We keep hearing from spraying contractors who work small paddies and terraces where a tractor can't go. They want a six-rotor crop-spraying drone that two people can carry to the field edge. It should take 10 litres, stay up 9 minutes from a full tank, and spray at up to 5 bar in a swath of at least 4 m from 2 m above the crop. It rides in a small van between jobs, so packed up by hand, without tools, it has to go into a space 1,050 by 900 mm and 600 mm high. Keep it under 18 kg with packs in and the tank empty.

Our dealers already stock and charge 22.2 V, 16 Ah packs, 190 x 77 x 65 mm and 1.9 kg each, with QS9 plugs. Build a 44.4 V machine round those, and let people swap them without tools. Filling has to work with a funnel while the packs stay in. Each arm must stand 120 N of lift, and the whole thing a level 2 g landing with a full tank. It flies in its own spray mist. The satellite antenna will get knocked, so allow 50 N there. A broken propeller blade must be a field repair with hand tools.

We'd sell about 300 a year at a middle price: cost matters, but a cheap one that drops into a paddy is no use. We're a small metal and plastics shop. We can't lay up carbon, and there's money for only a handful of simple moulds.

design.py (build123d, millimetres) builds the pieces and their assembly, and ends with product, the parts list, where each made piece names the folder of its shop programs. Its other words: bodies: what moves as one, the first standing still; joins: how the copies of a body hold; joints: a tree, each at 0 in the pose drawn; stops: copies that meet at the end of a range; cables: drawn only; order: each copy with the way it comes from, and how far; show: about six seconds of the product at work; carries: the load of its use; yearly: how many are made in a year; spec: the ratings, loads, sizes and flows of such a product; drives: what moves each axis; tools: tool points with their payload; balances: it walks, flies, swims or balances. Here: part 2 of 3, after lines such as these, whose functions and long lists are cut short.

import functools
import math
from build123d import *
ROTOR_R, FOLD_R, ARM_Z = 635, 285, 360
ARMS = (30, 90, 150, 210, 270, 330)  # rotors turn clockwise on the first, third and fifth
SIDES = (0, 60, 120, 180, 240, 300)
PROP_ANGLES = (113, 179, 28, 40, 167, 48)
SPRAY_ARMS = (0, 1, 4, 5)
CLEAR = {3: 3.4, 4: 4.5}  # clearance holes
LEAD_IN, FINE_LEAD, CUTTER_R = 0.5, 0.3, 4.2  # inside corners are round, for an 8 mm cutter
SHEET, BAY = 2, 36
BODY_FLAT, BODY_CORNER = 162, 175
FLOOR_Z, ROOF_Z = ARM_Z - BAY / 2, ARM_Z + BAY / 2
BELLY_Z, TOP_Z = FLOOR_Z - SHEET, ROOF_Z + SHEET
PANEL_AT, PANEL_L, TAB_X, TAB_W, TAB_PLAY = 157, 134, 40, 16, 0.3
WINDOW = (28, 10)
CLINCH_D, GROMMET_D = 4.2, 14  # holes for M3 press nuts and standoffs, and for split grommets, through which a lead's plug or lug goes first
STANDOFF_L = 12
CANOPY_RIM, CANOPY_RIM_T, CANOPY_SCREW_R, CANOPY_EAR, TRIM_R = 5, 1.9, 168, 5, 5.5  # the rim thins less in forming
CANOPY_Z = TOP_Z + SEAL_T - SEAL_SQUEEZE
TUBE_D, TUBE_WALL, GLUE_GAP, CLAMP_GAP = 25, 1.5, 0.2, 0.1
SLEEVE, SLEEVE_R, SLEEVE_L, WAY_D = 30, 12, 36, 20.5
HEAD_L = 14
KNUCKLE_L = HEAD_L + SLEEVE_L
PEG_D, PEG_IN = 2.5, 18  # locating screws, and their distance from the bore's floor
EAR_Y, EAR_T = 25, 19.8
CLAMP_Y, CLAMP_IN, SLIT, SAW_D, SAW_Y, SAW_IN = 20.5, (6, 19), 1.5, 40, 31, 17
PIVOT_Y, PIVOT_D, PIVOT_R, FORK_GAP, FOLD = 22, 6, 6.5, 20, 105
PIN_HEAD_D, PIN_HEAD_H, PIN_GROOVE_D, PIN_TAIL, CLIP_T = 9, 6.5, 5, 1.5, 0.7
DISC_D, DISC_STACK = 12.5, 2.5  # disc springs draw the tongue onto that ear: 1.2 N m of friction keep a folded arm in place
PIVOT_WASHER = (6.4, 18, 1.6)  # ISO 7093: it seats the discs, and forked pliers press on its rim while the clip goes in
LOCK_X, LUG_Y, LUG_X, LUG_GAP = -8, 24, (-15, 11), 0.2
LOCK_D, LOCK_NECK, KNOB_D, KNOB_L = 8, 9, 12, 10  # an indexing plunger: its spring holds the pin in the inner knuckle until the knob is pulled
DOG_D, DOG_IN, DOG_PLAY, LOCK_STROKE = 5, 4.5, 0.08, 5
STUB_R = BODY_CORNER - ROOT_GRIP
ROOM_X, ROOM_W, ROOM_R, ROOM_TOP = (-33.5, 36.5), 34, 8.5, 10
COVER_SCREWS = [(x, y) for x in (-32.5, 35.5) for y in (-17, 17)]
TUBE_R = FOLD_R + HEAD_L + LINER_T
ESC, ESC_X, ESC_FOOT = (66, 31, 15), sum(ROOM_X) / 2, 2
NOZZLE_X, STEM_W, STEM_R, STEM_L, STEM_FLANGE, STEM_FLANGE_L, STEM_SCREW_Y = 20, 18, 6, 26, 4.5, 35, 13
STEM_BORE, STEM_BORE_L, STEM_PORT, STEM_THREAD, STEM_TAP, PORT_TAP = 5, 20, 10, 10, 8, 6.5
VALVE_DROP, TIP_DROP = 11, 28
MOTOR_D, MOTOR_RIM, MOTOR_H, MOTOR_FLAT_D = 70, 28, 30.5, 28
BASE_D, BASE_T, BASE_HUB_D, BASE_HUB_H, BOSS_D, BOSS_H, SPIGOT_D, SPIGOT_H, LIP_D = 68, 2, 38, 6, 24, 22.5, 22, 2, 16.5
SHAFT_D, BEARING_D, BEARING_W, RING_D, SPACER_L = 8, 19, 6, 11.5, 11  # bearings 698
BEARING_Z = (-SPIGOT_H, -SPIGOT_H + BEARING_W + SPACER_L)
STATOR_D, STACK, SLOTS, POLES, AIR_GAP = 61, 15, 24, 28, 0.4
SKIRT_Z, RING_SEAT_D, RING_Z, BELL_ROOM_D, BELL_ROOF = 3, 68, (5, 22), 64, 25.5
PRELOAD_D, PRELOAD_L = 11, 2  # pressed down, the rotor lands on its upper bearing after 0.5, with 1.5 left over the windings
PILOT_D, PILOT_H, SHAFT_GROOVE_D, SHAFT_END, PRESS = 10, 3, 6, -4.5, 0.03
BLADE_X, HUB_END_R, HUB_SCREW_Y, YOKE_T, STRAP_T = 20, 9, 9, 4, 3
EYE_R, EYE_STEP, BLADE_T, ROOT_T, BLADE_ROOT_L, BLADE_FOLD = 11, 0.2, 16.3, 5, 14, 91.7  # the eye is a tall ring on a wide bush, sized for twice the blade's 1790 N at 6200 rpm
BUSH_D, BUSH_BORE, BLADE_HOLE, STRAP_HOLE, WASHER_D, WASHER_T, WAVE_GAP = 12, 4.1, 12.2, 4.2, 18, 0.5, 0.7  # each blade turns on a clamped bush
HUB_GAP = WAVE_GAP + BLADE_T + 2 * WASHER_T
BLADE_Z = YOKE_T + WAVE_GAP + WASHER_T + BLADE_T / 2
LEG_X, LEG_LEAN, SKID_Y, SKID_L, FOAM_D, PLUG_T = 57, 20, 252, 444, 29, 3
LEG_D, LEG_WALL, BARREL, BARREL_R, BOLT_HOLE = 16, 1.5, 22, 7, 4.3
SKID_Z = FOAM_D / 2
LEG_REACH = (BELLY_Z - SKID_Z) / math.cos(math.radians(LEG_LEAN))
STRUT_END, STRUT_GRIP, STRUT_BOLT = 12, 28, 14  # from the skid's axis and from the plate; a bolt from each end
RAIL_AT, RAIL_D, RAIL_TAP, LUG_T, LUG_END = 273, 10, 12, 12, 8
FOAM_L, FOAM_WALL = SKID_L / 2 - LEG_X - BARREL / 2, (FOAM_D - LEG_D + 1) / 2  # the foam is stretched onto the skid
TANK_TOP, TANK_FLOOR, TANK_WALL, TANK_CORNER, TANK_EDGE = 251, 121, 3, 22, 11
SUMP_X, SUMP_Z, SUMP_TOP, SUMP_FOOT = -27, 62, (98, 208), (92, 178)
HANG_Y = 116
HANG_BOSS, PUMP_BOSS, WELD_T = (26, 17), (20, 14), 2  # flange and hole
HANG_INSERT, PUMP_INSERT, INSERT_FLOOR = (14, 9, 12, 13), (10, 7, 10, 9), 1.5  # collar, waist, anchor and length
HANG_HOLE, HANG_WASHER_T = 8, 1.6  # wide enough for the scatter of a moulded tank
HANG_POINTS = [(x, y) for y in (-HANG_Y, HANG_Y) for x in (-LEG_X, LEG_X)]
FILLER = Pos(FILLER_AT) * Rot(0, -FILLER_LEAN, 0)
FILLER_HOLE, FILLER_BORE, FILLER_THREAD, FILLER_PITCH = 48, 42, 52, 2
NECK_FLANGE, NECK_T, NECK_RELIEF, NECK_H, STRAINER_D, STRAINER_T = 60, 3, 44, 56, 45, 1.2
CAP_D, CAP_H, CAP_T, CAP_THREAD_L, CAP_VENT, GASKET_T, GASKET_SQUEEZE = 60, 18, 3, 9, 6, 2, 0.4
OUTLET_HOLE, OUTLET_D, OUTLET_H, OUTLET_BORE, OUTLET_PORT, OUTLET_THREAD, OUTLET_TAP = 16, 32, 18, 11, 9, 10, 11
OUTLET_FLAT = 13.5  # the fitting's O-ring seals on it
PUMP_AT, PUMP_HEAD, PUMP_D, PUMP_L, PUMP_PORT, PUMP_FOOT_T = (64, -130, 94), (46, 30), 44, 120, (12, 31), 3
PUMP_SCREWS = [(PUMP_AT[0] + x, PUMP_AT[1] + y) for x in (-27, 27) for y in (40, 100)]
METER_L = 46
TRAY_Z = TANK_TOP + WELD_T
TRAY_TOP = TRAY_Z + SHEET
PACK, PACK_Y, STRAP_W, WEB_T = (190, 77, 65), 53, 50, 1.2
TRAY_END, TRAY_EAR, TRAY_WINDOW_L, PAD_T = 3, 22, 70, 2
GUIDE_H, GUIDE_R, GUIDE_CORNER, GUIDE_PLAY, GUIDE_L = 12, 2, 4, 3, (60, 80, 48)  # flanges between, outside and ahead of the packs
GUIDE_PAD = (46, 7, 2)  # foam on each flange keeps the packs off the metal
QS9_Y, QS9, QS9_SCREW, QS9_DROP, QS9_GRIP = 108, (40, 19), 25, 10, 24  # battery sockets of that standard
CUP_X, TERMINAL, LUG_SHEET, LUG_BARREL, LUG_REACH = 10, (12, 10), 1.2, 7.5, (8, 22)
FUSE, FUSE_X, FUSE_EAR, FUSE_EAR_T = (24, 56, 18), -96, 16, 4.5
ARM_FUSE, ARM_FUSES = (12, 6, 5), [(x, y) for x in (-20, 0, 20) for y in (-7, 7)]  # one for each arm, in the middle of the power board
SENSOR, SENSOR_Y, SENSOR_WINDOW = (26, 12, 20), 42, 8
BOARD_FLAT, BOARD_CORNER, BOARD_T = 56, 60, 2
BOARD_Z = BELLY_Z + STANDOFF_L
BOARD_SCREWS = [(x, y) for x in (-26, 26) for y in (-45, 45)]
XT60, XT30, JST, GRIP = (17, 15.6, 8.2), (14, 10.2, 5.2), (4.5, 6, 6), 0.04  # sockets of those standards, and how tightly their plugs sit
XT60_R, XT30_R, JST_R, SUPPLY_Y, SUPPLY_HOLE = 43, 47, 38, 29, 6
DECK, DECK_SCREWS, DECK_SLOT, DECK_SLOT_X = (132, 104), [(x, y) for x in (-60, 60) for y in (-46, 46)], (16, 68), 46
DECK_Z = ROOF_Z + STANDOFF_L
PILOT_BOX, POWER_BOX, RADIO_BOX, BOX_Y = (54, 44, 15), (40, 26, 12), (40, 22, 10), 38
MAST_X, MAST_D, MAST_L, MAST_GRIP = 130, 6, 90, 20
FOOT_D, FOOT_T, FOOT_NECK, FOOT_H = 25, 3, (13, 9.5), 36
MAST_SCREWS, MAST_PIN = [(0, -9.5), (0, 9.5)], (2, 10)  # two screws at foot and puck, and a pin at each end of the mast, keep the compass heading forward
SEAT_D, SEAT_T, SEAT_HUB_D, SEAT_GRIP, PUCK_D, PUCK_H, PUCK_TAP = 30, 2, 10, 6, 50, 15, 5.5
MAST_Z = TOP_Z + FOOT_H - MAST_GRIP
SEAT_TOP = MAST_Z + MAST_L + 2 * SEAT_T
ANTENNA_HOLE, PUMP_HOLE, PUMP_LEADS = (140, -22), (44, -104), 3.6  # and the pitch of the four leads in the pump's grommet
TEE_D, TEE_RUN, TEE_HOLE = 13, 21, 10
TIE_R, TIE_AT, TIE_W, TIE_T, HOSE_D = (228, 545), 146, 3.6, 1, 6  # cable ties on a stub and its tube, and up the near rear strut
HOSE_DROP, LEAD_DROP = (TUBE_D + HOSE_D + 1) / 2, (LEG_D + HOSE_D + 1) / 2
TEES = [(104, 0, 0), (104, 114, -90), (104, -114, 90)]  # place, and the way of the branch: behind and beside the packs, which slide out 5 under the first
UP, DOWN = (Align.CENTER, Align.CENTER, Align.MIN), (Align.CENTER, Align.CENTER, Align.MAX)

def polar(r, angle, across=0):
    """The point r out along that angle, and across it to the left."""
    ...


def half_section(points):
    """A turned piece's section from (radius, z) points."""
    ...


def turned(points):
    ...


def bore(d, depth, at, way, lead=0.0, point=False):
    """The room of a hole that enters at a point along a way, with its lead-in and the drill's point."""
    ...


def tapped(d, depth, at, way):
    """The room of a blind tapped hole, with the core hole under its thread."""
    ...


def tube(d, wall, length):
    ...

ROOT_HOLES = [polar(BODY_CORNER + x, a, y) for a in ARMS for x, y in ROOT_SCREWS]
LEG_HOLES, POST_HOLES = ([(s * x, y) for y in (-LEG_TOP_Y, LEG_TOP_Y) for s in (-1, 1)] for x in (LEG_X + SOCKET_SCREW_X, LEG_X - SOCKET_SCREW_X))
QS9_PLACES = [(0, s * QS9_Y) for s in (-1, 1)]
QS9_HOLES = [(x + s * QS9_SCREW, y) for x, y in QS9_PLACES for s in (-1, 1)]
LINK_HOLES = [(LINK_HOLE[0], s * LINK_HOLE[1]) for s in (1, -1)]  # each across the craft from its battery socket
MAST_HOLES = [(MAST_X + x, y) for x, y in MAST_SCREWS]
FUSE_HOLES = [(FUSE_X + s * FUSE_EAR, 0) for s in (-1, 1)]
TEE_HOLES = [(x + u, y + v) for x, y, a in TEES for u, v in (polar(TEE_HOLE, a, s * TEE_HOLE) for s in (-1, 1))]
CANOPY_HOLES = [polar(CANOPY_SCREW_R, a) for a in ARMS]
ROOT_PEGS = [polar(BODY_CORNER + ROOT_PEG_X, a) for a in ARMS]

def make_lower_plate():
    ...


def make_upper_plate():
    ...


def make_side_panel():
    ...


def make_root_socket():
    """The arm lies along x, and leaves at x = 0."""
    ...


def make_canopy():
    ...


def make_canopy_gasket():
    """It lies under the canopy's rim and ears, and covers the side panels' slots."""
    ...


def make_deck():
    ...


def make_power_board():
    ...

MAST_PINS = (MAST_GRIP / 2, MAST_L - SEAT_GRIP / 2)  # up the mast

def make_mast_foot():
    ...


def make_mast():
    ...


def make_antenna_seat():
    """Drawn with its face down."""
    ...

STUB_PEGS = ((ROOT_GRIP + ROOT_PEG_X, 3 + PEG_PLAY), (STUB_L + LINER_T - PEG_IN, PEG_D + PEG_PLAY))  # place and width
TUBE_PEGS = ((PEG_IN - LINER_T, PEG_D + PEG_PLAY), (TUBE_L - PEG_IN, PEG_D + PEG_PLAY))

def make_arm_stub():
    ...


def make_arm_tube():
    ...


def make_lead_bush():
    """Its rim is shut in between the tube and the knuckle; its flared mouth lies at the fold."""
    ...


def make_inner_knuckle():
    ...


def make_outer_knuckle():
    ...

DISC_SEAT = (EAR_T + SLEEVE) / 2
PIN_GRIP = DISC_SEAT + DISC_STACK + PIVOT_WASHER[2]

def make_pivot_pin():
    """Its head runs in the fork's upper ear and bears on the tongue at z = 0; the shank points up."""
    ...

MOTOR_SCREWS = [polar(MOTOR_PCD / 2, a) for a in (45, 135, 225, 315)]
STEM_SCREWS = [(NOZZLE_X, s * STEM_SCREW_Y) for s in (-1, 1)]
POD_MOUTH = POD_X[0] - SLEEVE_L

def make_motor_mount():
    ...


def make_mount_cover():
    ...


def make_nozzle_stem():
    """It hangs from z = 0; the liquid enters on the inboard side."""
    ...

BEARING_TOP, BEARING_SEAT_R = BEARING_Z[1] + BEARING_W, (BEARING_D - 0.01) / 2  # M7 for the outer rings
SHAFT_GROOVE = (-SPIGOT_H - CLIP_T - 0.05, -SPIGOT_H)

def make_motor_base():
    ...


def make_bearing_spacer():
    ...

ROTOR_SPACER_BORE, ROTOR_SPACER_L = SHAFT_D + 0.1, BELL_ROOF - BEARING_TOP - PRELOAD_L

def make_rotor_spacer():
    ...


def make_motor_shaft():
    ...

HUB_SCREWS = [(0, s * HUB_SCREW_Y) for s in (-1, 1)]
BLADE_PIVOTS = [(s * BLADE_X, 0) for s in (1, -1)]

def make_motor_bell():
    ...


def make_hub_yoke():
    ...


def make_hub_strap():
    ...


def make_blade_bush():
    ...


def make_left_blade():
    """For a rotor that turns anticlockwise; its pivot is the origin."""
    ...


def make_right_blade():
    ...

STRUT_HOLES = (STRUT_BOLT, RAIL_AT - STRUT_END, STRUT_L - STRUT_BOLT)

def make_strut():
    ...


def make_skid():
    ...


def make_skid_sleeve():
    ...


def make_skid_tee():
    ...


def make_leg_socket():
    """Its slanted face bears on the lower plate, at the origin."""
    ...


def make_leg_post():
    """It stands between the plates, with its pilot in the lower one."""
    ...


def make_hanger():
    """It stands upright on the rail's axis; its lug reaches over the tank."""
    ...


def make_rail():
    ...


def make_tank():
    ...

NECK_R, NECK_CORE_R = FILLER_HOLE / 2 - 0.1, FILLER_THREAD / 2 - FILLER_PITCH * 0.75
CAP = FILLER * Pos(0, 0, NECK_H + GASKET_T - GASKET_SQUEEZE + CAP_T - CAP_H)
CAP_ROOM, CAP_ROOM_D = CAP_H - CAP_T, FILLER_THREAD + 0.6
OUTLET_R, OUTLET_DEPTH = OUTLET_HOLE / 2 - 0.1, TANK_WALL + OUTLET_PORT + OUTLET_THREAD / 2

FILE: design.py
def make_filler_neck():
    return turned([(FILLER_BORE / 2, -TANK_WALL), (NECK_R, -TANK_WALL), (NECK_R, 0), (NECK_FLANGE / 2, 0), (NECK_FLANGE / 2, NECK_T), (NECK_CORE_R, NECK_T), (NECK_CORE_R, NECK_RELIEF),
                   (FILLER_THREAD / 2, NECK_RELIEF), (FILLER_THREAD / 2, NECK_H - 1), (FILLER_THREAD / 2 - 1, NECK_H), (STRAINER_D / 2, NECK_H), (STRAINER_D / 2, NECK_H - STRAINER_T), (FILLER_BORE / 2, NECK_H - STRAINER_T)])


def make_filler_cap():
    return turned([(FILLER_THREAD / 2, 0), (CAP_D / 2, 0), (CAP_D / 2, CAP_H - 1), (CAP_D / 2 - 1, CAP_H), (CAP_VENT / 2, CAP_H), (CAP_VENT / 2, CAP_ROOM),
                   (CAP_ROOM_D / 2, CAP_ROOM), (CAP_ROOM_D / 2, CAP_THREAD_L), (FILLER_THREAD / 2, CAP_THREAD_L)])


def make_cap_gasket():
    return tube(CAP_ROOM_D, (CAP_ROOM_D - FILLER_BORE) / 2, GASKET_T)


def make_tank_outlet():
    with BuildPart() as outlet:
        revolve(half_section([(0, -OUTLET_H), (OUTLET_D / 2, -OUTLET_H), (OUTLET_D / 2, 0), (OUTLET_R, 0), (OUTLET_R, TANK_WALL), (0, TANK_WALL)]), Axis.Z)
        split(bisect_by=Plane.YZ.offset(-OUTLET_FLAT))
        add([bore(OUTLET_BORE, OUTLET_DEPTH, (0, 0, TANK_WALL), (0, 0, -1), point=True), tapped(OUTLET_THREAD, OUTLET_TAP, (-OUTLET_FLAT, 0, -OUTLET_PORT), (1, 0, 0))], mode=Mode.SUBTRACT)
    return outlet.part


# Each flange: where its bend starts, with x pointing to its free edge, and its length
GUIDE_SIDE, GUIDE_MIDDLE, GUIDE_STOP = PACK_Y + PACK[1] / 2 + GUIDE_PLAY - GUIDE_R, PACK_Y - PACK[1] / 2 - GUIDE_PLAY - GUIDE_R - SHEET, PACK[0] / 2 + GUIDE_PLAY - GUIDE_R
GUIDES = [(Location(polar(root, a), a), length) for root, angles, length in zip((GUIDE_MIDDLE, GUIDE_SIDE, GUIDE_STOP), ((90, 270), (90, 270), (180,)), GUIDE_L) for a in angles]
GUIDE_LEG = GUIDE_H - GUIDE_R - SHEET


def tray_floor():
    """The flat part of the tray; its edges stand back from the bends."""
    relief, window_y = SHEET / 2, PACK_Y + STRAP_W / 2
    with BuildSketch(mode=Mode.PRIVATE) as floor:
        RectangleRounded(PACK[0] + 2 * TRAY_END, 2 * (GUIDE_SIDE - relief), 5)
        with GridLocations(2 * LEG_X, 0, 2, 1):
            RectangleRounded(TRAY_EAR, 2 * (HANG_Y + LUG_END + 2), 5)
        with GridLocations(PACK[0] + 2 * TRAY_END, 2 * PACK_Y, 2, 2):
            Rectangle(2 * TRAY_END, STRAP_W + 1, mode=Mode.SUBTRACT)
        with Locations((relief - GUIDE_STOP, 0)):
            Rectangle(GUIDE_H, 2 * PACK_Y - STRAP_W - 1, align=(Align.MAX, Align.CENTER), mode=Mode.SUBTRACT)
        with GridLocations(0, window_y + GUIDE_MIDDLE - relief, 1, 2):
            RectangleRounded(TRAY_WINDOW_L, window_y - GUIDE_MIDDLE + relief, 2, mode=Mode.SUBTRACT)
        for place, length in GUIDES:
            with Locations(place):
                Rectangle(2 * relief, length, align=(Align.MAX, Align.CENTER))
        with Locations(*HANG_POINTS):
            Circle(HANG_HOLE / 2, mode=Mode.SUBTRACT)
    return floor.sketch


def tray_flange(length):
    outer = GUIDE_R + SHEET
    with BuildPart() as flange:
        with BuildSketch(Plane.XZ):
            with Locations((0, outer)):
                Circle(outer)
                Circle(GUIDE_R, mode=Mode.SUBTRACT)
                Rectangle(outer, outer, align=(Align.MIN, Align.MAX), mode=Mode.INTERSECT)
            with Locations((GUIDE_R, outer)):
                Rectangle(SHEET, GUIDE_LEG, align=(Align.MIN, Align.MIN))
        extrude(amount=length / 2, both=True)
        fillet(flange.edges().filter_by(Axis.X).group_by(Axis.Z)[-1], GUIDE_CORNER)
    return flange.part


def make_battery_tray():
    """Each pack slides in from the tail between two flanges, up to a stop."""
    with BuildPart() as tray:
        extrude(tray_floor(), SHEET, dir=(0, 0, 1))
        add([place * tray_flange(length) for place, length in GUIDES])
    return tray.part


def make_battery_pad():
    with BuildPart() as pad:
        with BuildSketch():
            RectangleRounded(*PACK[:2], 2)
        extrude(amount=PAD_T)
    return pad.part


def make_guide_pad():
    with BuildPart() as pad:
        with BuildSketch():
            RectangleRounded(*GUIDE_PAD[:2], 3)
        extrude(amount=GUIDE_PAD[2])
    return pad.part


# Bought parts

def screw(d, length, head, height, key, dome):
    with BuildPart() as piece:
        with BuildSketch(Plane.XZ):
            with BuildLine():
                rim, top = (head / 2, 0.15 * height if dome else height), (0.7 * key, height)
                Polyline(top, (0, height), (0, -length), (d / 2, -length), (d / 2, 0), (head / 2, 0), rim)
                RadiusArc(rim, top, -0.6 * head) if dome else Line(rim, top)
            make_face()
        revolve(axis=Axis.Z)
        with BuildSketch(Plane.XY.offset(height)):
            RegularPolygon(key / 2, 6, major_radius=False)
        extrude(amount=-0.6 * height, mode=Mode.SUBTRACT)
    return piece.part


def cap_screw(d, length):
    return screw(d, length, {3: 5.5, 4: 7, 6: 10}[d], d, {3: 2.5, 4: 3, 6: 5}[d], False)


def button_screw(d, length):
    return screw(d, length, 1.9 * d, 0.55 * d, {2.5: 1.5, 3: 2, 4: 2.5}[d], True)


def lock_nut():
    with BuildPart() as nut:
        with BuildSketch():
            RegularPolygon(3.5, 6, major_radius=False)
        extrude(amount=3.2)
        Cylinder(3.3, 5, align=UP)
        Cylinder(2, 5, align=UP, mode=Mode.SUBTRACT)
    return nut.part


def ring(inner, outer, length):
    return tube(outer, (outer - inner) / 2, length)


def e_clip(groove):
    with BuildPart() as clip:
        add(ring(groove, groove + 6, CLIP_T))
        Box(groove + 6, 0.8 * groove, 2, align=(Align.MIN, Align.CENTER, Align.CENTER), mode=Mode.SUBTRACT)
    return clip.part


def block(size, radius=2, at=(0, 0, 0)):
    with BuildPart() as piece:
        with BuildSketch(Plane(at)):
            RectangleRounded(size[0], size[1], radius)
        extrude(amount=size[2])
    return piece.part


def rod(d, length, at, way):
    return bore(d, length, at, way)


def unit(solids, rooms=()):
    with BuildPart() as piece:
        add(list(solids))
        add(list(rooms), mode=Mode.SUBTRACT) if rooms else None
    return piece.part


LOCK_THREAD, LOCK_TIP = 8.5, LUG_Y - SLEEVE / 2 + DOG_IN


def lock_body():
    """Its hexagon bears on the lug at z = 0, and its thread points up."""
    with BuildPart() as body:
        with BuildSketch():
            RegularPolygon(5, 6, major_radius=False)
        extrude(amount=-3)
        add(rod(LOCK_D, LOCK_NECK + LOCK_THREAD, (0, 0, -LOCK_NECK), (0, 0, 1)))
        add([rod(DOG_D, LOCK_STROKE + LOCK_THREAD, (0, 0, -LOCK_STROKE), (0, 0, 1)), rod(3.1, LOCK_NECK, (0, 0, 0), (0, 0, -1))], mode=Mode.SUBTRACT)
    return body.part


def lock_pin():
    r, knob, end = (DOG_D - DOG_PLAY) / 2, KNOB_D / 2, -LOCK_NECK - KNOB_L
    return turned([(0, end), (knob - 1, end), (knob, end + 1), (knob, end + 4), (LOCK_D / 2, end + 6), (LOCK_D / 2, -LOCK_NECK), (1.5, -LOCK_NECK), (1.5, 0), (r, 0), (r, LOCK_TIP - 1), (r - 0.6, LOCK_TIP), (0, LOCK_TIP)])


def stator():
    with BuildPart() as piece:
        with BuildSketch(Plane.XY.offset(BASE_HUB_H)):
            Circle(STATOR_D / 2)
            Circle(STATOR_D / 2 - 1.2, mode=Mode.SUBTRACT)
            with PolarLocations(STATOR_D / 2, SLOTS, 180 / SLOTS):
                Rectangle(4, 1.6, mode=Mode.SUBTRACT)
            Circle(20.5)
            Circle(BOSS_D / 2, mode=Mode.SUBTRACT)
        extrude(amount=STACK)
        with BuildSketch(Plane.XY.offset(BASE_HUB_H - 2.5)):
            with PolarLocations(24.9, SLOTS):
                Rectangle(9.4, 5)
        extrude(amount=STACK + 5)
    return piece.part


def magnet_ring():
    outer = RING_SEAT_D / 2 - 0.03
    with BuildPart() as piece:
        with BuildSketch(Plane.XY.offset(RING_Z[0])):
            Circle(outer)
            Circle(outer - 1.3, mode=Mode.SUBTRACT)
            with PolarLocations(STATOR_D / 2 + AIR_GAP + 1, POLES):
                Rectangle(2, 5.6)
        extrude(amount=RING_Z[1] - RING_Z[0])
    return piece.part


def speed_controller():
    return unit([block(ESC, 3, (0, 0, ESC_FOOT)), block((30, ESC[1] - 2, ESC_FOOT), 2, (-7, 0, 0))])


def nozzle_body():
    valve = (0, 0, -VALVE_DROP)
    return unit([rod(STEM_THREAD, 6, (0, 0, 0), (0, 0, 1)), rod(16, TIP_DROP + 6, (0, 0, 0), (0, 0, -1)), rod(15, 16, valve, (-1, 0, 0)), rod(25, 13, (-16, 0, -VALVE_DROP), (-1, 0, 0)),
                 rod(18, 4, (-29, 0, -VALVE_DROP), (-1, 0, 0)), rod(9, 17, valve, (1, 0, 0))], [rod(4, TIP_DROP + 12, (0, 0, 6), (0, 0, -1))])


def nozzle_cap():
    with BuildPart() as cap:
        revolve(half_section([(8 - GRIP, 0), (11, 0), (11, -9), (9, -12), (4, -12), (3, -15), (0.6, -15), (0.6, -10), (2, -8), (2, -6), (8 - GRIP, -6)]), Axis.Z)
        with PolarLocations(11, 8):
            Box(3.5, 3, 9, align=DOWN)
    return cap.part


def hose_fitting(thread, hose, grip):
    """A straight push-in fitting; its thread points to -z."""
    with BuildPart() as fitting:
        with BuildSketch():
            RegularPolygon(hose / 2 + 2.5, 6, major_radius=False)
        extrude(amount=6)
        add([rod(thread, grip, (0, 0, 0), (0, 0, -1)), rod(hose + 4, 16, (0, 0, 0), (0, 0, 1))])
        add([rod(thread / 2, 16, (0, 0, -grip), (0, 0, 1)), rod(hose, 12, (0, 0, 4), (0, 0, 1))], mode=Mode.SUBTRACT)
    return fitting.part


def hose_tee(branch):
    ports = [((0, 1, 0), 6), ((0, -1, 0), 6), ((1, 0, 0), branch)]
    lugs = [(TEE_HOLE, s * TEE_HOLE, -TEE_D / 2 + 4) for s in (-1, 1)]
    return unit([rod(TEE_D - 0.4, 2 * TEE_RUN, (0, -TEE_RUN, 0), (0, 1, 0)), rod(TEE_D - 0.6, TEE_RUN, (0, 0, 0), (1, 0, 0)), block((TEE_HOLE + 4, 2 * TEE_HOLE + 8, TEE_D - 4), 3, (TEE_HOLE / 2 + 2, 0, -TEE_D / 2 + 4))],
                [*[rod(4, TEE_RUN, (0, 0, 0), way) for way, _ in ports], *[rod(d, 10, Vector(way) * (TEE_RUN - 10), way) for way, d in ports], *[rod(CLEAR[3], TEE_D, at, (0, 0, 1)) for at in lugs],
                 *[rod(6.4, 4, at, (0, 0, -1)) for at in lugs]])


def pump_case():
    """The head's face is the origin, and the motor runs along y; under the head is the cap of the bypass valve."""
    side, depth = PUMP_HEAD
    foot = TANK_FLOOR - WELD_T - PUMP_AT[2]
    with BuildPart() as head:
        with BuildSketch(Plane.XZ):
            RectangleRounded(side, side, 15)
        extrude(amount=-depth)
        fillet(head.faces().sort_by(Axis.Y)[0].edges(), 4)
    ports = [(s, 0, 0) for s in (-1, 1)]
    return unit([head.part, rod(PUMP_D, PUMP_L - depth, (0, depth, 0), (0, 1, 0)), rod(24, 4, (0, 0, 0), (0, -1, 0)), rod(14, side / 2 + 4, (0, depth / 2, 0), (0, 0, -1)), *[rod(14, PUMP_PORT[1], (0, PUMP_PORT[0], 0), way) for way in ports],
                 block((66, 72, PUMP_FOOT_T), 5, (0, 70, foot - PUMP_FOOT_T)), block((22, 66, 8), 2, (0, 70, foot - 9))],
                [rod(30, 50, (0, 50, 0), (0, 1, 0)), rod(6.1, 90, (0, 20, 0), (0, 1, 0)), rod(2, PUMP_L, (0, 20, 0), (0, 1, 0)), rod(20, 12, (0, 20, 0), (0, 1, 0)), rod(6, 2 * PUMP_PORT[1], (-PUMP_PORT[1], PUMP_PORT[0], 0), (1, 0, 0)),
                 *[rod(8, 10, (way[0] * (PUMP_PORT[1] - 10), PUMP_PORT[0], 0), way) for way in ports], *[rod(5, PUMP_FOOT_T, (x - PUMP_AT[0], y - PUMP_AT[1], foot), (0, 0, -1)) for x, y in PUMP_SCREWS]])


def pump_rotor():
    return unit([rod(6, 89.8, (0, 20.1, 0), (0, 1, 0)), rod(29, 48, (0, 51, 0), (0, 1, 0)), rod(15, 8, (1.5, 22, 0), (0, 1, 0))])


def flow_meter():
    """Its stem points to +x, into the pump's inlet."""
    return unit([rod(8, 10, (0, 0, 0), (1, 0, 0)), rod(13, METER_L, (0, 0, 0), (-1, 0, 0)), rod(26, 22, (-METER_L / 2, 0, -9), (0, 0, 1))], [rod(5.5, METER_L + 10, (10, 0, 0), (-1, 0, 0)), rod(8, 9, (-METER_L, 0, 0), (1, 0, 0))])


def battery():
    with BuildPart() as pack:
        Box(*PACK, align=UP)
        fillet(pack.edges().filter_by(Axis.X), 4)
    return pack.part


def battery_strap():
    with BuildPart() as strap:
        with BuildSketch(Plane.XZ):
            with Locations((0, (PACK[2] - SHEET - PAD_T) / 2)):
                RectangleRounded(PACK[0] + 2 * WEB_T, PACK[2] + SHEET + PAD_T + 2 * WEB_T, WEB_T)
                Rectangle(PACK[0], PACK[2] + SHEET + PAD_T, mode=Mode.SUBTRACT)
        extrude(amount=STRAP_W / 2, both=True)
    return strap.part


def battery_socket():
    return unit([block((*QS9, QS9_DROP + 6), 2, (0, 0, -QS9_DROP)), block((2 * QS9_SCREW + 8, QS9[1] + 1, 4), 3)],
                [block((QS9[0] - 2, QS9[1] - 2, 12), 1.5, (0, 0, -QS9_DROP)), *[rod(3, 4, (s * QS9_SCREW, 0, 0), (0, 0, 1)) for s in (-1, 1)]])


def battery_plug():
    return unit([block((QS9[0] - 2 + GRIP, QS9[1] - 2 + GRIP, 12), 1.5), block((*QS9, QS9_GRIP), 2, (0, 0, -QS9_GRIP))])


def current_sensor():
    """It closes round the lead, which runs along y."""
    return unit([block(SENSOR)], [rod(SENSOR_WINDOW, SENSOR[1], (0, -SENSOR[1] / 2, FUSE[2] / 2), (0, 1, 0))])


def fuse_holder():
    return unit([block(FUSE, 4), block((2 * FUSE_EAR + 8, 10, FUSE_EAR_T), 3)], [rod(CLEAR[3], FUSE_EAR_T, (s * FUSE_EAR, 0, 0), (0, 0, 1)) for s in (-1, 1)])


def power_terminal():
    d, height = TERMINAL
    return turned([(0, -BOARD_T), (SUPPLY_HOLE / 2 - 0.1, -BOARD_T), (SUPPLY_HOLE / 2 - 0.1, 0), (d / 2, 0), (d / 2, height), (3, height), (3, 1.5), (0, 1.5)])


def cable_lug():
    """Its barrel points to +x."""
    start, end = LUG_REACH
    return unit([rod(TERMINAL[0], LUG_SHEET, (0, 0, 0), (0, 0, 1)), block((start + 4, LUG_BARREL, LUG_SHEET), 0.5, (start / 2 + 2, 0, 0)), rod(LUG_BARREL, end - start, (start, 0, LUG_BARREL / 2), (1, 0, 0))],
                [rod(6.4, LUG_SHEET, (0, 0, 0), (0, 0, 1)), rod(6, end - start - 2, (end, 0, LUG_BARREL / 2), (-1, 0, 0))])


def terminal_boot():
    """It grips the terminal, and covers the screw and the lug's barrel."""
    (d, height), end, room = TERMINAL, LUG_REACH[1], LUG_BARREL + 0.5
    return unit([rod(d + 3, height + room + 1, (0, 0, 0), (0, 0, 1)), block((end, room + 2, room + 1), 0.5, (end / 2, 0, height))],
                [rod(d - 0.2, height, (0, 0, 0), (0, 0, 1)), rod(d, room, (0, 0, height), (0, 0, 1)), block((end + 2, room, height + room), 0.5, (end / 2 + 1, 0, 0))])


def board_socket(size):
    """A keyed socket that lies on the board, with its pins at the origin and its mouth to +x."""
    length, width, height = size
    return unit([block(size, 0.5, (length / 2 - 2, 0, 0))], [block((length, width - 2, height - 2), 0.2, (length, 0, 1))])


def board_plug(size):
    length, width, height = size
    return unit([block((length / 2, width - 2 + GRIP, height - 2), 0.2, (0.75 * length, 0, 1)), block((length - 2, width, height), 0.5, (1.5 * length - 3, 0, 0))])


def light_socket():
    return unit([block(JST, 0.3)], [block((JST[0] - 1, JST[1] - 1, 4), 0.2, (0, 0, JST[2] - 4))])


def light_plug():
    return block((JST[0] - 1 + GRIP, JST[1] - 1 + GRIP, 6), 0.2, (0, 0, JST[2] - 4))


def side_light():
    """Its rim bears at z = 0, and two barbs catch behind the panel."""
    return unit([block((WINDOW[0] + 3, WINDOW[1] + 3, 1.5), 3), block((*WINDOW, 9), 2, (0, 0, -9)), block((WINDOW[0] + 1.2, 4, 1.5), 0.3, (0, 0, -SHEET - 1.5))])


def antenna():
    with BuildPart() as puck:
        with BuildSketch(Plane.XZ):
            with BuildLine():
                Polyline((0, PUCK_H), (0, 0), (PUCK_D / 2, 0), (PUCK_D / 2, 4))
                Spline((PUCK_D / 2, 4), (0, PUCK_H), tangents=((-0.3, 1), (-1, 0)))
            make_face()
        revolve(axis=Axis.Z)
        with Locations(*MAST_SCREWS):
            Cylinder(1.5, PUCK_TAP, align=UP, mode=Mode.SUBTRACT)
    return puck.part


def grommet(d, leads=((0, 0),)):
    """It is slit, and closes round leads of that diameter."""
    r = GROMMET_D / 2
    return unit([turned([(0, -1.5), (r + 1.5, -1.5), (r + 1.5, 0), (r, 0), (r, SHEET), (r + 1.5, SHEET), (r + 1.5, SHEET + 1.5), (0, SHEET + 1.5)])], [rod(d, SHEET + 3, (*at, -1.5), (0, 0, 1)) for at in leads])


def insert_outline(size):
    """From the collar, flush with its boss, to the closed end; the tank's face is z = 0."""
    collar, waist, anchor, length = size
    return [(d / 2, WELD_T - depth) for d, depth in ((collar, 0), (collar, 1), (waist, 1), (waist, length / 2), (anchor, length / 2), (anchor, length), (0, length))]


def tank_insert(size, d):
    floor = WELD_T - size[3] + INSERT_FLOOR
    return turned([*insert_outline(size), (0, floor), (d / 2, floor), (d / 2, WELD_T)])


def tank_boss(size, insert):
    flange, pilot, end = size[0] / 2, size[1] / 2 - 0.1, -insert[3]
    return turned([*insert_outline(insert), (0, end), (pilot - LEAD_IN, end), (pilot, end + LEAD_IN), (pilot, 0), (flange, 0), (flange, WELD_T)])


def cable_tie(d, drop):
    """It lies round a tube and the hose or leads under it."""
    with BuildPart() as tie:
        with BuildSketch(Plane.YZ):
            for grown, mode in ((TIE_T, Mode.ADD), (0, Mode.SUBTRACT)):
                big, small = d / 2 + grown, HOSE_D / 2 + grown
                lean = math.degrees(math.asin((big - small) / drop))
                (y0, z0), (y1, z1) = polar(big, -lean), polar(small, -lean)
                Circle(big, mode=mode)
                Polygon((y0, z0), (-y0, z0), (-y1, z1 - drop), (y1, z1 - drop), align=None, mode=mode)
                with Locations((0, -drop)):
                    Circle(small, mode=mode)
        extrude(amount=TIE_W / 2, both=True)
        with Locations((0, 0, d / 2 + TIE_T / 2)):
            Box(TIE_W + 2, 5, 4, align=UP)
    return tie.part


def vent_valve():
    """A duckbill that lets air into the tank and no liquid out; its flange bears at z = 0."""
    r = CAP_VENT / 2 + 0.2
    return turned([(1.5, 1), (r + 1.5, 1), (r + 1.5, 0), (r, 0), (r, -CAP_T), (r + 0.7, -CAP_T), (r - 0.5, -CAP_T - 2), (0.8, -CAP_T - 8), (0, -CAP_T - 8), (0, -CAP_T - 7), (1.5, -CAP_T)])


def strainer():
    r = FILLER_BORE / 2 - 0.5
    return turned([(0, -45), (r - 3, -45), (r, -STRAINER_T), (STRAINER_D / 2 - 0.2, -STRAINER_T), (STRAINER_D / 2 - 0.2, 0), (r - 1, 0), (r - 4, -44), (0, -44)])


# Places

SIX = range(6)
FLIP = Rot(180, 0, 0)
ARM = [Rot(0, 0, a) * Pos(0, 0, ARM_Z) for a in ARMS]
JOINT = [arm * Pos(FOLD_R, 0, 0) for arm in ARM]
POD = [arm * Pos(ROTOR_R, 0, 0) for arm in ARM]
MOTOR = [pod * Pos(0, 0, SLEEVE / 2) for pod in POD]
ROTOR = [MOTOR[k] * Rot(0, 0, PROP_ANGLES[k] - ARMS[k]) for k in SIX]
HUB = [rotor * Pos(0, 0, MOTOR_H) for rotor in ROTOR]
BLADE = [[hub * Rot(0, 0, a) * Pos(BLADE_X, 0, BLADE_Z) for a in (0, 180)] for hub in HUB]
LOCK = [joint * Pos(LOCK_X, -LUG_Y, 0) * Rot(-90, 0, 0) for joint in JOINT]
PIVOT = [joint * Pos(0, PIVOT_Y, EAR_T / 2) * FLIP for joint in JOINT]
COVER = [pod * Pos(0, 0, -SLEEVE / 2 - SHEET) for pod in POD]
STEM = [COVER[k] * Pos(NOZZLE_X, 0, 0) for k in SPRAY_ARMS]
PANEL = [Rot(0, 0, a) * Pos(PANEL_AT, 0, ARM_Z) * Rot(0, 90, 90) for a in SIDES]
GEAR = [Rot(0, 0, a) * Pos(0, -SKID_Y, SKID_Z) * Rot(-LEG_LEAN, 0, 0) for a in (0, 180)]
LEG = [(gear * Pos(s * LEG_X, 0, 0), s) for gear in GEAR for s in (-1, 1)]
SKID_END = [gear * Rot(0, s * 90, 0) for gear in GEAR for s in (-1, 1)]
CROSS_BOLTS = [leg * Pos(0, 0, z) * Rot(0, s * 90, 0) for z in (STRUT_END + STRUT_HOLES[0], STRUT_END + STRUT_HOLES[2]) for leg, s in LEG] + [leg * Rot(90, 0, 0) for leg, _ in LEG]
TEE = [Location((x, y, BELLY_Z - TEE_D / 2), a) for x, y, a in TEES]
BOARD = Pos(0, 0, BOARD_Z + BOARD_T)
XT60_PLACES = [BOARD * Rot(0, 0, a) * Pos(XT60_R, 0, 0) for a in ARMS]
XT60_Z = BOARD_Z + BOARD_T + XT60[2] / 2
XT30_PLACES = [BOARD * Rot(0, 0, a) * Pos(XT30_R, 0, 0) for a in (0, 180)]
TERMINALS = [BOARD * Location((0, s * SUPPLY_Y, 0), math.degrees(math.atan2(y - s * SUPPLY_Y, x + CUP_X))) for s, (x, y) in zip((-1, 1), QS9_PLACES)]
LUGS = [place * Pos(0, 0, TERMINAL[1]) for place in TERMINALS]
JST_PLACES = [BOARD * Rot(0, 0, a) * Pos(JST_R, 0, 0) for a in SIDES]
DECK_TOP, PACK_Z = DECK_Z + SHEET, TRAY_TOP + PAD_T
GUIDE_PADS = [Pos(0, 0, TRAY_Z + GUIDE_H - GUIDE_LEG / 2) * place * Pos(GUIDE_R + (SHEET if n < 2 else -GUIDE_PAD[2]), 0, 0) * Rot(0, 90, 90) for n, (place, _) in enumerate(GUIDES)]  # the first two face outward
LEAD_TIE = LEG[1][0] * Pos(0, 0, TIE_AT) * Rot(0, 90, 0)
METER = Pos(PUMP_AT) * Pos(-PUMP_PORT[1], PUMP_PORT[0], 0)
OUTLET_FITTING = Pos(SUMP_X - OUTLET_FLAT, 0, SUMP_Z - OUTLET_PORT) * Rot(0, -90, 0)

if __name__ == "__main__":
    def copies(piece, places):
        return [place * piece for place in places]

    def spots(points, z, turn=Location()):
        return [Pos(x, y, z) * turn for x, y in points]

    def each(frames, *places):
        return [frame * place for frame in frames for place in places]

    clinch_nut = turned([(1.5, -0.9), (CLINCH_D / 2, -0.9), (CLINCH_D / 2, 0), (3.15, 0), (3.15, 1.5), (1.5, 1.5)])
    skid_plug = turned([(0, -12), (LEG_D / 2 - LEG_WALL - 0.5, -12), (LEG_D / 2 - LEG_WALL + 0.25, -10), (LEG_D / 2 - LEG_WALL + 0.25, 0), (FOAM_D / 2, 0), (FOAM_D / 2 - 2, PLUG_T), (0, PLUG_T)])
    clamp_screws = [place for k in SIX for place in each([JOINT[k]], *spots([(KNUCKLE_L - x, CLAMP_Y) for x in CLAMP_IN], EAR_T / 2)) + each([POD[k]], *spots([(POD_MOUTH + x, -CLAMP_Y) for x in CLAMP_IN], EAR_T / 2))]
    assembly = Compound(children=[
        Pos(0, 0, BELLY_Z) * make_lower_plate(),  # Lower plate-1
        Pos(0, 0, ROOF_Z) * make_upper_plate(),  # Upper plate-1
        *copies(make_side_panel(), PANEL),  # Side panel
        *copies(side_light(), each(PANEL, Pos(0, 0, SHEET))),  # Side light
        *copies(make_root_socket(), each(ARM, Pos(BODY_CORNER, 0, 0))),  # Root socket
        *copies(button_screw(4, 10), spots(ROOT_HOLES, BELLY_Z, FLIP) + spots(ROOT_HOLES, TOP_Z)),  # Root screw
        *copies(button_screw(3, 8), spots(ROOT_PEGS, ROOF_Z)),  # Stub screw
        Pos(0, 0, TOP_Z) * make_canopy_gasket(),  # Canopy gasket-1

        Pos(0, 0, CANOPY_Z) * make_canopy(),  # Canopy-1
        *copies(button_screw(3, 8), spots(CANOPY_HOLES, CANOPY_Z + CANOPY_RIM_T)),  # Canopy screw
        *copies(make_arm_stub(), each(ARM, Pos(STUB_R, 0, 0))),  # Arm stub
        *copies(make_inner_knuckle(), JOINT),  # Inner knuckle
        *copies(make_outer_knuckle(), JOINT),  # Outer knuckle
        *copies(make_pivot_pin(), PIVOT),  # Pivot pin
        *copies(ring(PIVOT_D + 0.2, DISC_D, DISC_STACK), each(PIVOT, Pos(0, 0, DISC_SEAT))),  # Pivot spring
        *copies(ring(*PIVOT_WASHER), each(PIVOT, Pos(0, 0, DISC_SEAT + DISC_STACK))),  # Pivot washer
        *copies(e_clip(PIN_GROOVE_D), each(PIVOT, Pos(0, 0, PIN_GRIP) * Rot(0, 0, 90))),  # Pivot clip
        *copies(lock_body(), LOCK),  # Lock body
        *copies(lock_pin(), LOCK),  # Lock pin
        *copies(make_arm_tube(), each(ARM, Pos(TUBE_R, 0, 0))),  # Arm tube
        *copies(make_lead_bush(), each(JOINT, *[Pos(s * HEAD_L, 0, 0) * Rot(0, -s * 90, 0) for s in (-1, 1)])),  # Lead bush
        *copies(button_screw(PEG_D, 4), each(ARM, *[Pos(x, 0, SLEEVE / 2) for x in (STUB_R + STUB_PEGS[1][0], *[TUBE_R + x for x, _ in TUBE_PEGS])])),  # Locating screw
        *copies(cap_screw(3, 18), clamp_screws),  # Clamp screw
        *copies(make_motor_mount(), POD),  # Motor mount
        *copies(make_mount_cover(), COVER),  # Mount cover
        *copies(button_screw(3, 8), each(COVER, *spots(COVER_SCREWS, 0, FLIP))),  # Cover screw
        *copies(speed_controller(), each(COVER, Pos(ESC_X, 0, SHEET))),  # Speed controller
        *copies(make_motor_base(), MOTOR),  # Motor base
        *copies(cap_screw(4, 10), each(POD, *spots(MOTOR_SCREWS, ROOM_TOP, FLIP))),  # Motor screw
        *copies(stator(), MOTOR),  # Stator
        *copies(ring(RING_D, BEARING_D, BEARING_W), each(MOTOR, *[Pos(0, 0, z) for z in BEARING_Z])),  # Bearing outer ring
        *copies(ring(SHAFT_D, RING_D, BEARING_W), each(ROTOR, *[Pos(0, 0, z) for z in BEARING_Z])),  # Bearing inner ring
        *copies(make_bearing_spacer(), each(MOTOR, Pos(0, 0, BEARING_Z[0] + BEARING_W))),  # Bearing spacer
        *copies(make_motor_shaft(), ROTOR),  # Motor shaft
        *copies(make_rotor_spacer(), each(ROTOR, Pos(0, 0, BEARING_TOP))),  # Rotor spacer
        *copies(ring(ROTOR_SPACER_BORE, PRELOAD_D, PRELOAD_L), each(ROTOR, Pos(0, 0, BELL_ROOF - PRELOAD_L))),  # Preload spring
        *copies(e_clip(SHAFT_GROOVE_D), each(ROTOR, Pos(0, 0, SHAFT_GROOVE[1] - CLIP_T))),  # Shaft clip
        *copies(make_motor_bell(), ROTOR),  # Motor bell
        *copies(magnet_ring(), ROTOR),  # Magnet ring
        *copies(make_hub_yoke(), HUB),  # Hub yoke
        *copies(make_hub_strap(), each(HUB, Pos(0, 0, YOKE_T + HUB_GAP))),  # Hub strap
        *copies(cap_screw(3, 30), each(HUB, *spots(HUB_SCREWS, YOKE_T + HUB_GAP + STRAP_T))),  # Hub screw
        *copies(button_screw(4, 25), each(HUB, *spots(BLADE_PIVOTS, YOKE_T + HUB_GAP + STRAP_T))),  # Blade screw
        *copies(make_blade_bush(), each(HUB, *spots(BLADE_PIVOTS, YOKE_T))),  # Blade bush
        *copies(ring(BUSH_D + 0.4, WASHER_D - 1, WAVE_GAP), each(HUB, *spots(BLADE_PIVOTS, YOKE_T))),  # Blade spring
        *copies(ring(BUSH_D + 0.4, WASHER_D, WASHER_T), each(HUB, *spots(BLADE_PIVOTS, YOKE_T + WAVE_GAP), *spots(BLADE_PIVOTS, BLADE_Z + BLADE_T / 2))),  # Blade washer
        *copies(make_right_blade(), sum(BLADE[0::2], [])),  # Right blade
        *copies(make_left_blade(), sum(BLADE[1::2], [])),  # Left blade
        *copies(make_nozzle_stem(), STEM),  # Nozzle stem
        *copies(clinch_nut, each([COVER[k] for k in SPRAY_ARMS], *spots(STEM_SCREWS, SHEET))),  # Stem nut
        *copies(cap_screw(3, 8), each([COVER[k] for k in SPRAY_ARMS], *spots(STEM_SCREWS, -STEM_FLANGE, FLIP))),  # Stem screw
        *copies(hose_fitting(5, 6, 4), each(STEM, Pos(-STEM_W / 2, 0, -STEM_PORT) * Rot(0, -90, 0))),  # Nozzle fitting
        *copies(nozzle_body(), each(STEM, Pos(0, 0, -STEM_L))),  # Nozzle body
        *copies(nozzle_cap(), each(STEM, Pos(0, 0, -STEM_L - TIP_DROP))),  # Nozzle cap
        *copies(cable_tie(TUBE_D, HOSE_DROP), each([ARM[k] for k in SPRAY_ARMS], Pos(TIE_R[0], 0, 0))),  # Stub tie
        *copies(cable_tie(TUBE_D, HOSE_DROP), each([ARM[k] for k in SPRAY_ARMS], Pos(TIE_R[1], 0, 0))),  # Hose tie
        LEAD_TIE * cable_tie(LEG_D, LEAD_DROP),  # Lead tie-1
        *copies(make_skid(), GEAR),  # Skid
        *copies(make_skid_sleeve(), each(SKID_END, Pos(0, 0, SKID_L / 2 - FOAM_L))),  # Skid sleeve
        *copies(skid_plug, each(SKID_END, Pos(0, 0, SKID_L / 2))),  # Skid plug
        *copies(make_skid_tee(), [leg for leg, _ in LEG]),  # Skid tee
        *copies(make_strut(), [leg * Pos(0, 0, STRUT_END) for leg, _ in LEG]),  # Strut
        *copies(make_leg_socket(), [leg * Pos(0, 0, LEG_REACH) for leg, _ in LEG]),  # Leg socket
        *copies(button_screw(4, 30), each(CROSS_BOLTS, Pos(0, 0, BARREL / 2))),  # Leg bolt
        *copies(lock_nut(), each(CROSS_BOLTS, FLIP * Pos(0, 0, BARREL / 2))),  # Leg nut
        *copies(button_screw(4, 10), spots(LEG_HOLES, FLOOR_Z)),  # Socket screw
        *copies(make_leg_post(), spots(POST_HOLES, FLOOR_Z)),  # Leg post
        *copies(cap_screw(4, 50), spots(POST_HOLES, TOP_Z)),  # Post screw
        *copies(make_hanger(), [leg * Pos(0, 0, RAIL_AT) * Rot(LEG_LEAN, 0, 0) for leg, _ in LEG]),  # Hanger
        *copies(make_rail(), each(GEAR, Pos(0, 0, RAIL_AT) * Rot(0, 90, 0))),  # Rail
        *copies(cap_screw(4, 30), [leg * Pos(0, 0, RAIL_AT) * Rot(0, s * 90, 0) * Pos(0, 0, BARREL / 2) for leg, s in LEG]),  # Rail screw
        Pos(0, 0, 0) * make_tank(),  # Tank-1
        *copies(tank_boss(HANG_BOSS, HANG_INSERT), spots(HANG_POINTS, TANK_TOP)),  # Tank boss
        *copies(tank_insert(HANG_INSERT, 6), spots(HANG_POINTS, TANK_TOP)),  # Tank insert
        *copies(ring(6.4, 12, HANG_WASHER_T), spots(HANG_POINTS, TRAY_TOP + LUG_T)),  # Tank washer
        *copies(cap_screw(6, 25), spots(HANG_POINTS, TRAY_TOP + LUG_T + HANG_WASHER_T)),  # Tank screw
        FILLER * make_filler_neck(),  # Filler neck-1
        FILLER * Pos(0, 0, NECK_H) * strainer(),  # Strainer-1
        CAP * make_filler_cap(),  # Filler cap-1
        CAP * Pos(0, 0, CAP_ROOM - GASKET_T) * make_cap_gasket(),  # Cap gasket-1
        CAP * Pos(0, 0, CAP_H) * vent_valve(),  # Vent valve-1
        Pos(SUMP_X, 0, SUMP_Z) * make_tank_outlet(),  # Tank outlet-1
        OUTLET_FITTING * hose_fitting(OUTLET_THREAD, 8, 7),  # Outlet fitting-1
        Pos(PUMP_AT) * pump_case(),  # Pump-1
        Pos(PUMP_AT) * pump_rotor(),  # Pump rotor-1
        *copies(tank_boss(PUMP_BOSS, PUMP_INSERT), spots(PUMP_SCREWS, TANK_FLOOR, FLIP)),  # Pump boss
        *copies(tank_insert(PUMP_INSERT, 4), spots(PUMP_SCREWS, TANK_FLOOR, FLIP)),  # Pump insert
        *copies(cap_screw(4, 8), spots(PUMP_SCREWS, TANK_FLOOR - WELD_T - PUMP_FOOT_T, FLIP)),  # Pump screw
        METER * flow_meter(),  # Flow meter-1
        TEE[0] * hose_tee(8),  # Main tee-1
        *copies(hose_tee(6), TEE[1:]),  # Branch tee
        *copies(clinch_nut, spots(TEE_HOLES, FLOOR_Z)),  # Tee nut
        *copies(cap_screw(3, 14), spots(TEE_HOLES, BELLY_Z - TEE_D + 4, FLIP)),  # Tee screw
        Pos(0, 0, TRAY_Z) * make_battery_tray(),  # Battery tray-1
        *copies(make_battery_pad(), spots([(0, -PACK_Y), (0, PACK_Y)], TRAY_TOP)),  # Battery pad
        *copies(make_guide_pad(), GUIDE_PADS),  # Guide pad
        *copies(battery(), spots([(0, -PACK_Y), (0, PACK_Y)], PACK_Z)),  # Battery
        *copies(battery_strap(), spots([(0, -PACK_Y), (0, PACK_Y)], PACK_Z)),  # Battery strap
        *copies(battery_socket(), spots(QS9_PLACES, FLOOR_Z)),  # Battery socket
        *copies(button_screw(3, 6), spots(QS9_HOLES, BELLY_Z, FLIP)),  # Battery socket screw
        *copies(battery_plug(), spots(QS9_PLACES, FLOOR_Z - QS9_DROP)),  # Battery plug
        Pos(0, 0, BOARD_Z) * make_power_board(),  # Power board-1
        *copies(ring(3, CLINCH_D, STANDOFF_L), spots(BOARD_SCREWS, BELLY_Z) + spots(DECK_SCREWS, ROOF_Z)),  # Standoff
        *copies(cap_screw(3, 8), spots(BOARD_SCREWS, BOARD_Z + BOARD_T) + spots(DECK_SCREWS, DECK_TOP)),  # Deck screw
        *copies(power_terminal(), TERMINALS),  # Power terminal
        *copies(cable_lug(), LUGS),  # Cable lug
        *copies(cap_screw(6, 8), each(LUGS, Pos(0, 0, LUG_SHEET))),  # Terminal screw
        *copies(terminal_boot(), TERMINALS),  # Terminal boot
        Pos(FUSE_X, 0, TOP_Z) * fuse_holder(),  # Main fuse-1
        *copies(clinch_nut, spots(FUSE_HOLES, ROOF_Z, FLIP)),  # Fuse nut
        *copies(cap_screw(3, 8), spots(FUSE_HOLES, TOP_Z + FUSE_EAR_T)),  # Fuse screw
        Pos(FUSE_X, SENSOR_Y, TOP_Z) * current_sensor(),  # Current sensor-1
        *copies(board_socket(XT60), XT60_PLACES),  # Arm socket
        *copies(block(ARM_FUSE, 0.5), spots(ARM_FUSES, BOARD_Z + BOARD_T)),  # Arm fuse
        *copies(board_plug(XT60), XT60_PLACES),  # Arm plug
        *copies(board_socket(XT30), XT30_PLACES),  # Supply socket
        *copies(board_plug(XT30), XT30_PLACES),  # Supply plug
        *copies(light_socket(), JST_PLACES),  # Light socket
        *copies(light_plug(), JST_PLACES),  # Light plug
        Pos(0, 0, DECK_Z) * make_deck(),  # Deck-1
        Pos(0, 0, DECK_TOP) * block(PILOT_BOX, 4),  # Flight controller-1
        Pos(0, -BOX_Y, DECK_TOP) * block(POWER_BOX, 3),  # Power module-1
        Pos(0, BOX_Y, DECK_TOP) * block(RADIO_BOX, 2),  # Receiver-1
        Pos(MAST_X, 0, TOP_Z) * make_mast_foot(),  # Mast foot-1
        *copies(clinch_nut, spots(MAST_HOLES, ROOF_Z, FLIP)),  # Mast nut
        *copies(cap_screw(3, 8), spots(MAST_HOLES, TOP_Z + FOOT_T)),  # Mast screw
        Pos(MAST_X, 0, MAST_Z) * make_mast(),  # Mast-1
        *copies(ring(1.2, *MAST_PIN), [Pos(MAST_X - MAST_PIN[1] / 2, 0, MAST_Z + z) * Rot(0, 90, 0) for z in MAST_PINS]),  # Mast pin
        Pos(MAST_X, 0, SEAT_TOP) * FLIP * make_antenna_seat(),  # Antenna seat-1
        Pos(MAST_X, 0, SEAT_TOP) * antenna(),  # Antenna-1
        *copies(button_screw(3, 6), spots(MAST_HOLES, SEAT_TOP - SEAT_T, FLIP)),  # Antenna screw
        *copies(grommet(6), spots(LINK_HOLES, ROOF_Z)),  # Grommet
        Pos(*PUMP_HOLE, BELLY_Z) * grommet(2, [(x * PUMP_LEADS / 2, y * PUMP_LEADS / 2) for x in (-1, 1) for y in (-1, 1)]),  # Pump grommet-1
        Pos(*ANTENNA_HOLE, ROOF_Z) * grommet(3),  # Antenna grommet-1
    ])


# The product

BLACK, STEEL = "#1d1e21 anodised aluminium", "stainless steel"
ALU = "aluminium 6061-T6"


def made(name, material=ALU, finish=BLACK, **more):
    return {name: {"folder": name.lower().replace(" ", "_"), "material": material, "finish": finish, **more}}


def bought(name, what, finish=None, grams=None, **more):
    return {name: {"bought": what, **({"finish": finish} if finish else {}), **({"grams": grams} if grams else {}), **more}}


def thread(male, d, pitch, start, end):
    return {"male": male, "d": d, "pitch": pitch, "from": start, "to": end}


def names(piece, count, group=0, first=0):
    """That many copies of a piece: those of one arm, leg or side."""
    return [f"{piece}-{first + group * count + n + 1}" for n in range(count)]


def one(piece, k=0):
    return f"{piece}-{k + 1}"


def blade_name(k, j):
    return one("Left blade" if k % 2 else "Right blade", k // 2 * 2 + j)


def point(place, *at):
    return [round(v, 3) for v in (place * Pos(*at)).position]


def way(place, *along):
    return [round(v, 5) for v in ((place * Pos(*along)).position - place.position).normalized()]


def put(what, source=(0, 0, 1), travel=40, place=Location()):
    return {"put": [what] if isinstance(what, str) else what, "from": way(place, *source), "travel": travel}


def group(name, first, *steps):
    return {"group": name, "steps": [{"put": [first]}, *steps]}


def lead(d, finish, *stops):
    """A cable or hose through (body, frame, point, direction) stops."""
    return {"d": d, "finish": finish, "through": [[body, point(frame, *at), way(frame, *along)] for body, frame, at, along in stops]}


def on_frame(*stops, frame=Location()):
    return [("frame", frame, at, along) for at, along in stops]


ABOVE, BELOW, OUT, IN, LEFT, RIGHT = (0, 0, 1), (0, 0, -1), (1, 0, 0), (-1, 0, 0), (0, 1, 0), (0, -1, 0)
RED, DARK, AMBER = "#b3261e rubber", "black rubber", "#c99a3c plastic"
PLUNGER = "stainless indexing plunger M8x1 with pull knob and return spring, hardened 5 mm pin, 5 stroke, 8 to 20 N"
MOTOR_KIT = "frameless brushless motor 6215, 24N28P, 180 rpm/V, 60 V 70 A"
PUMP = "diaphragm pump with brushless motor, driver and built-in bypass valve adjustable from 4 to 6 bar, 60 V 60 W, 5 l/min"
WELD_BOSS = "HDPE spin-weld boss with a {} mm flange and a moulded-in blind brass insert M{}, knurled and anchored"
NOZZLE = "spray nozzle M10x1 with FKM O-ring, 100 mesh strainer, anti-drip valve and flat fan tip 110-015 in a round-seat cap, 6 bar"

pieces = {
    **made("Lower plate"), **made("Upper plate"), **made("Side panel", "ABS", "#1d1e21 plastic"), **made("Root socket"), **made("Canopy", "ASA", "white plastic"), **made("Canopy gasket", "foam", DARK), **made("Deck"),
    **made("Arm stub", finish="#2a2c30 anodised aluminium"), **made("Arm tube", finish="#2a2c30 anodised aluminium"), **made("Inner knuckle"),
    **made("Outer knuckle", threads=[thread(False, LOCK_D, 1, [LOCK_X, -LUG_Y, 0], [LOCK_X, -SLEEVE / 2 - LUG_GAP, 0])]),
    **made("Pivot pin", "stainless steel 420", STEEL), **made("Rotor spacer", "stainless steel 303", STEEL),
    **made("Motor mount"), **made("Mount cover"), **made("Motor base"), **made("Bearing spacer", finish="aluminium"), **made("Motor shaft", "stainless steel 303", STEEL), **made("Motor bell", finish="#2f3236 anodised aluminium"),
    **made("Hub yoke", "aluminium 7075-T6", "#c8283c anodised aluminium"), **made("Hub strap", "aluminium 7075-T6", "#c8283c anodised aluminium"),
    **made("Left blade", "PA6-GF30", "#5d646d plastic"), **made("Right blade", "PA6-GF30", "#5d646d plastic"), **made("Blade bush", "stainless steel 303", STEEL),
    **made("Lead bush", "acetal (POM)", "black plastic"), **made("Nozzle stem", "acetal (POM)", "black plastic"),
    **made("Skid"), **made("Skid sleeve", "foam", "#26282e rubber"), **made("Skid tee"), **made("Strut", "aluminium 7075-T6"), **made("Leg socket"), **made("Leg post"), **made("Hanger"), **made("Rail"),
    **made("Tank", "HDPE", "#dcd9cb plastic"), **made("Filler neck", "HDPE", "#dcd9cb plastic", threads=[thread(True, FILLER_THREAD, FILLER_PITCH, [0, 0, NECK_RELIEF], [0, 0, NECK_H])]),
    **made("Filler cap", "HDPE", "#dcd9cb plastic", threads=[thread(False, FILLER_THREAD, FILLER_PITCH, [0, 0, 0], [0, 0, CAP_THREAD_L])]), **made("Cap gasket", "rubber FKM", DARK),
    **made("Tank outlet", "HDPE", "#dcd9cb plastic"), **made("Battery tray", "aluminium 5052-H32"), **made("Battery pad", "rubber EPDM", DARK), **made("Guide pad", "foam", DARK),
    **made("Power board", "FR4", "green plastic"), **made("Mast foot"), **made("Mast", "aluminium 7075-T6"), **made("Antenna seat"),
    **bought("Root screw", "ISO7380 M4x10", STEEL), **bought("Stub screw", "ISO7380 M3x8", STEEL), **bought("Canopy screw", "ISO7380 M3x8", STEEL), **bought("Locating screw", "ISO7380 M2.5x4", STEEL),
    **bought("Clamp screw", "ISO4762 M3x18", STEEL), **bought("Cover screw", "ISO7380 M3x8", STEEL), **bought("Motor screw", "ISO4762 M4x10", STEEL), **bought("Hub screw", "ISO4762 M3x30", STEEL),
    **bought("Blade screw", "ISO7380 M4x25", STEEL), **bought("Stem screw", "ISO4762 M3x8", STEEL), **bought("Leg bolt", "ISO7380 M4x30", STEEL), **bought("Socket screw", "ISO7380 M4x10", STEEL),
    **bought("Rail screw", "ISO4762 M4x30", STEEL), **bought("Tank screw", "ISO4762 M6x25", STEEL), **bought("Pump screw", "ISO4762 M4x8", STEEL), **bought("Tee screw", "ISO4762 M3x14", STEEL),
    **bought("Battery socket screw", "ISO7380 M3x6", STEEL), **bought("Deck screw", "ISO4762 M3x8", STEEL), **bought("Mast screw", "ISO4762 M3x8", STEEL), **bought("Leg nut", "ISO10511 M4", STEEL),
    **bought("Pivot clip", "DIN6799 5", STEEL), **bought("Shaft clip", "DIN6799 6", STEEL), **bought("Post screw", "ISO4762 M4x50", STEEL), **bought("Antenna screw", "ISO7380 M3x6", STEEL),
    **bought("Lock body", PLUNGER, "blackened steel", 5, threads=[thread(True, LOCK_D, 1, [0, 0, 0], [0, 0, LOCK_THREAD])]), **bought("Lock pin", PLUNGER, "black plastic", 4),
    **bought("Pivot spring", "stack of three stainless disc springs DIN 2093 A12.5, 3 free, 470 N at 2.5, 2.1 solid", STEEL, 1.5), **bought("Mast pin", "stainless spring pin ISO 8752 2 x 10", STEEL, 0.2),
    **bought("Pivot washer", "stainless large washer ISO 7093 M6, 6.4 x 18 x 1.6", STEEL, 2.8),
    **bought("Blade spring", "stainless single-turn wave spring for a 12 mm shaft, 17 outside, 1.7 free, 40 N at 0.7, 0.25 solid", STEEL, 0.2),
    **bought("Blade washer", "nylon shim washer 12.4 x 18 x 0.5", "white plastic", 0.1, material="PA6"),
    **bought("Stem nut", "CLINCH M3", STEEL), **bought("Tee nut", "CLINCH M3", STEEL), **bought("Standoff", "STANDOFF M3x12", STEEL), **bought("Mast nut", "CLINCH M3", STEEL),
    **bought("Bearing outer ring", "BEARING 698"), **bought("Bearing inner ring", "BEARING 698"), **bought("Preload spring", "stainless multi-turn wave spring for an 8 mm shaft, 11 outside, 4 free, 30 N at 2, 1.5 solid", STEEL, 0.5),
    **bought("Tank boss", WELD_BOSS.format(HANG_BOSS[0], 6), "#dcd9cb plastic", 2, material="HDPE"), **bought("Pump boss", WELD_BOSS.format(PUMP_BOSS[0], 4), "#dcd9cb plastic", 1, material="HDPE"),
    **bought("Tank insert", WELD_BOSS.format(HANG_BOSS[0], 6), "brass", 8, threads=[thread(False, 6, 1, [0, 0, WELD_T], [0, 0, WELD_T - HANG_INSERT[3] + INSERT_FLOOR])]),
    **bought("Pump insert", WELD_BOSS.format(PUMP_BOSS[0], 4), "brass", 4, threads=[thread(False, 4, 0.7, [0, 0, WELD_T], [0, 0, WELD_T - PUMP_INSERT[3] + INSERT_FLOOR])]),
    **bought("Stator", MOTOR_KIT, "copper", 175), **bought("Magnet ring", MOTOR_KIT, "zinc steel", 75),
    **bought("Speed controller", "potted brushless speed controller 60 V 80 A with settable limits on its supply current and speed", "black plastic", 70),
    **bought("Nozzle body", NOZZLE, "black plastic", 24, material="PP", threads=[thread(True, STEM_THREAD, 1, [0, 0, 0], [0, 0, 6])]), **bought("Nozzle cap", NOZZLE, "#12905a plastic", 6, material="acetal (POM)"),
    **bought("Nozzle fitting", "push-in fitting M5 with FKM O-ring, for 6 mm hose", "black plastic", 4, threads=[thread(True, 5, 0.8, [0, 0, 0], [0, 0, -4])]),
    **bought("Outlet fitting", "push-in fitting M10x1 with FKM O-ring, for 8 mm hose", "black plastic", 8, threads=[thread(True, OUTLET_THREAD, 1, [0, 0, 0], [0, 0, -7])]),
    **bought("Main tee", "push-in tee 6-8-6", "black plastic", 10), **bought("Branch tee", "push-in tee 6-6-6", "black plastic", 9),
    **bought("Pump", PUMP, "black plastic", 300), **bought("Pump rotor", PUMP, STEEL, 90),
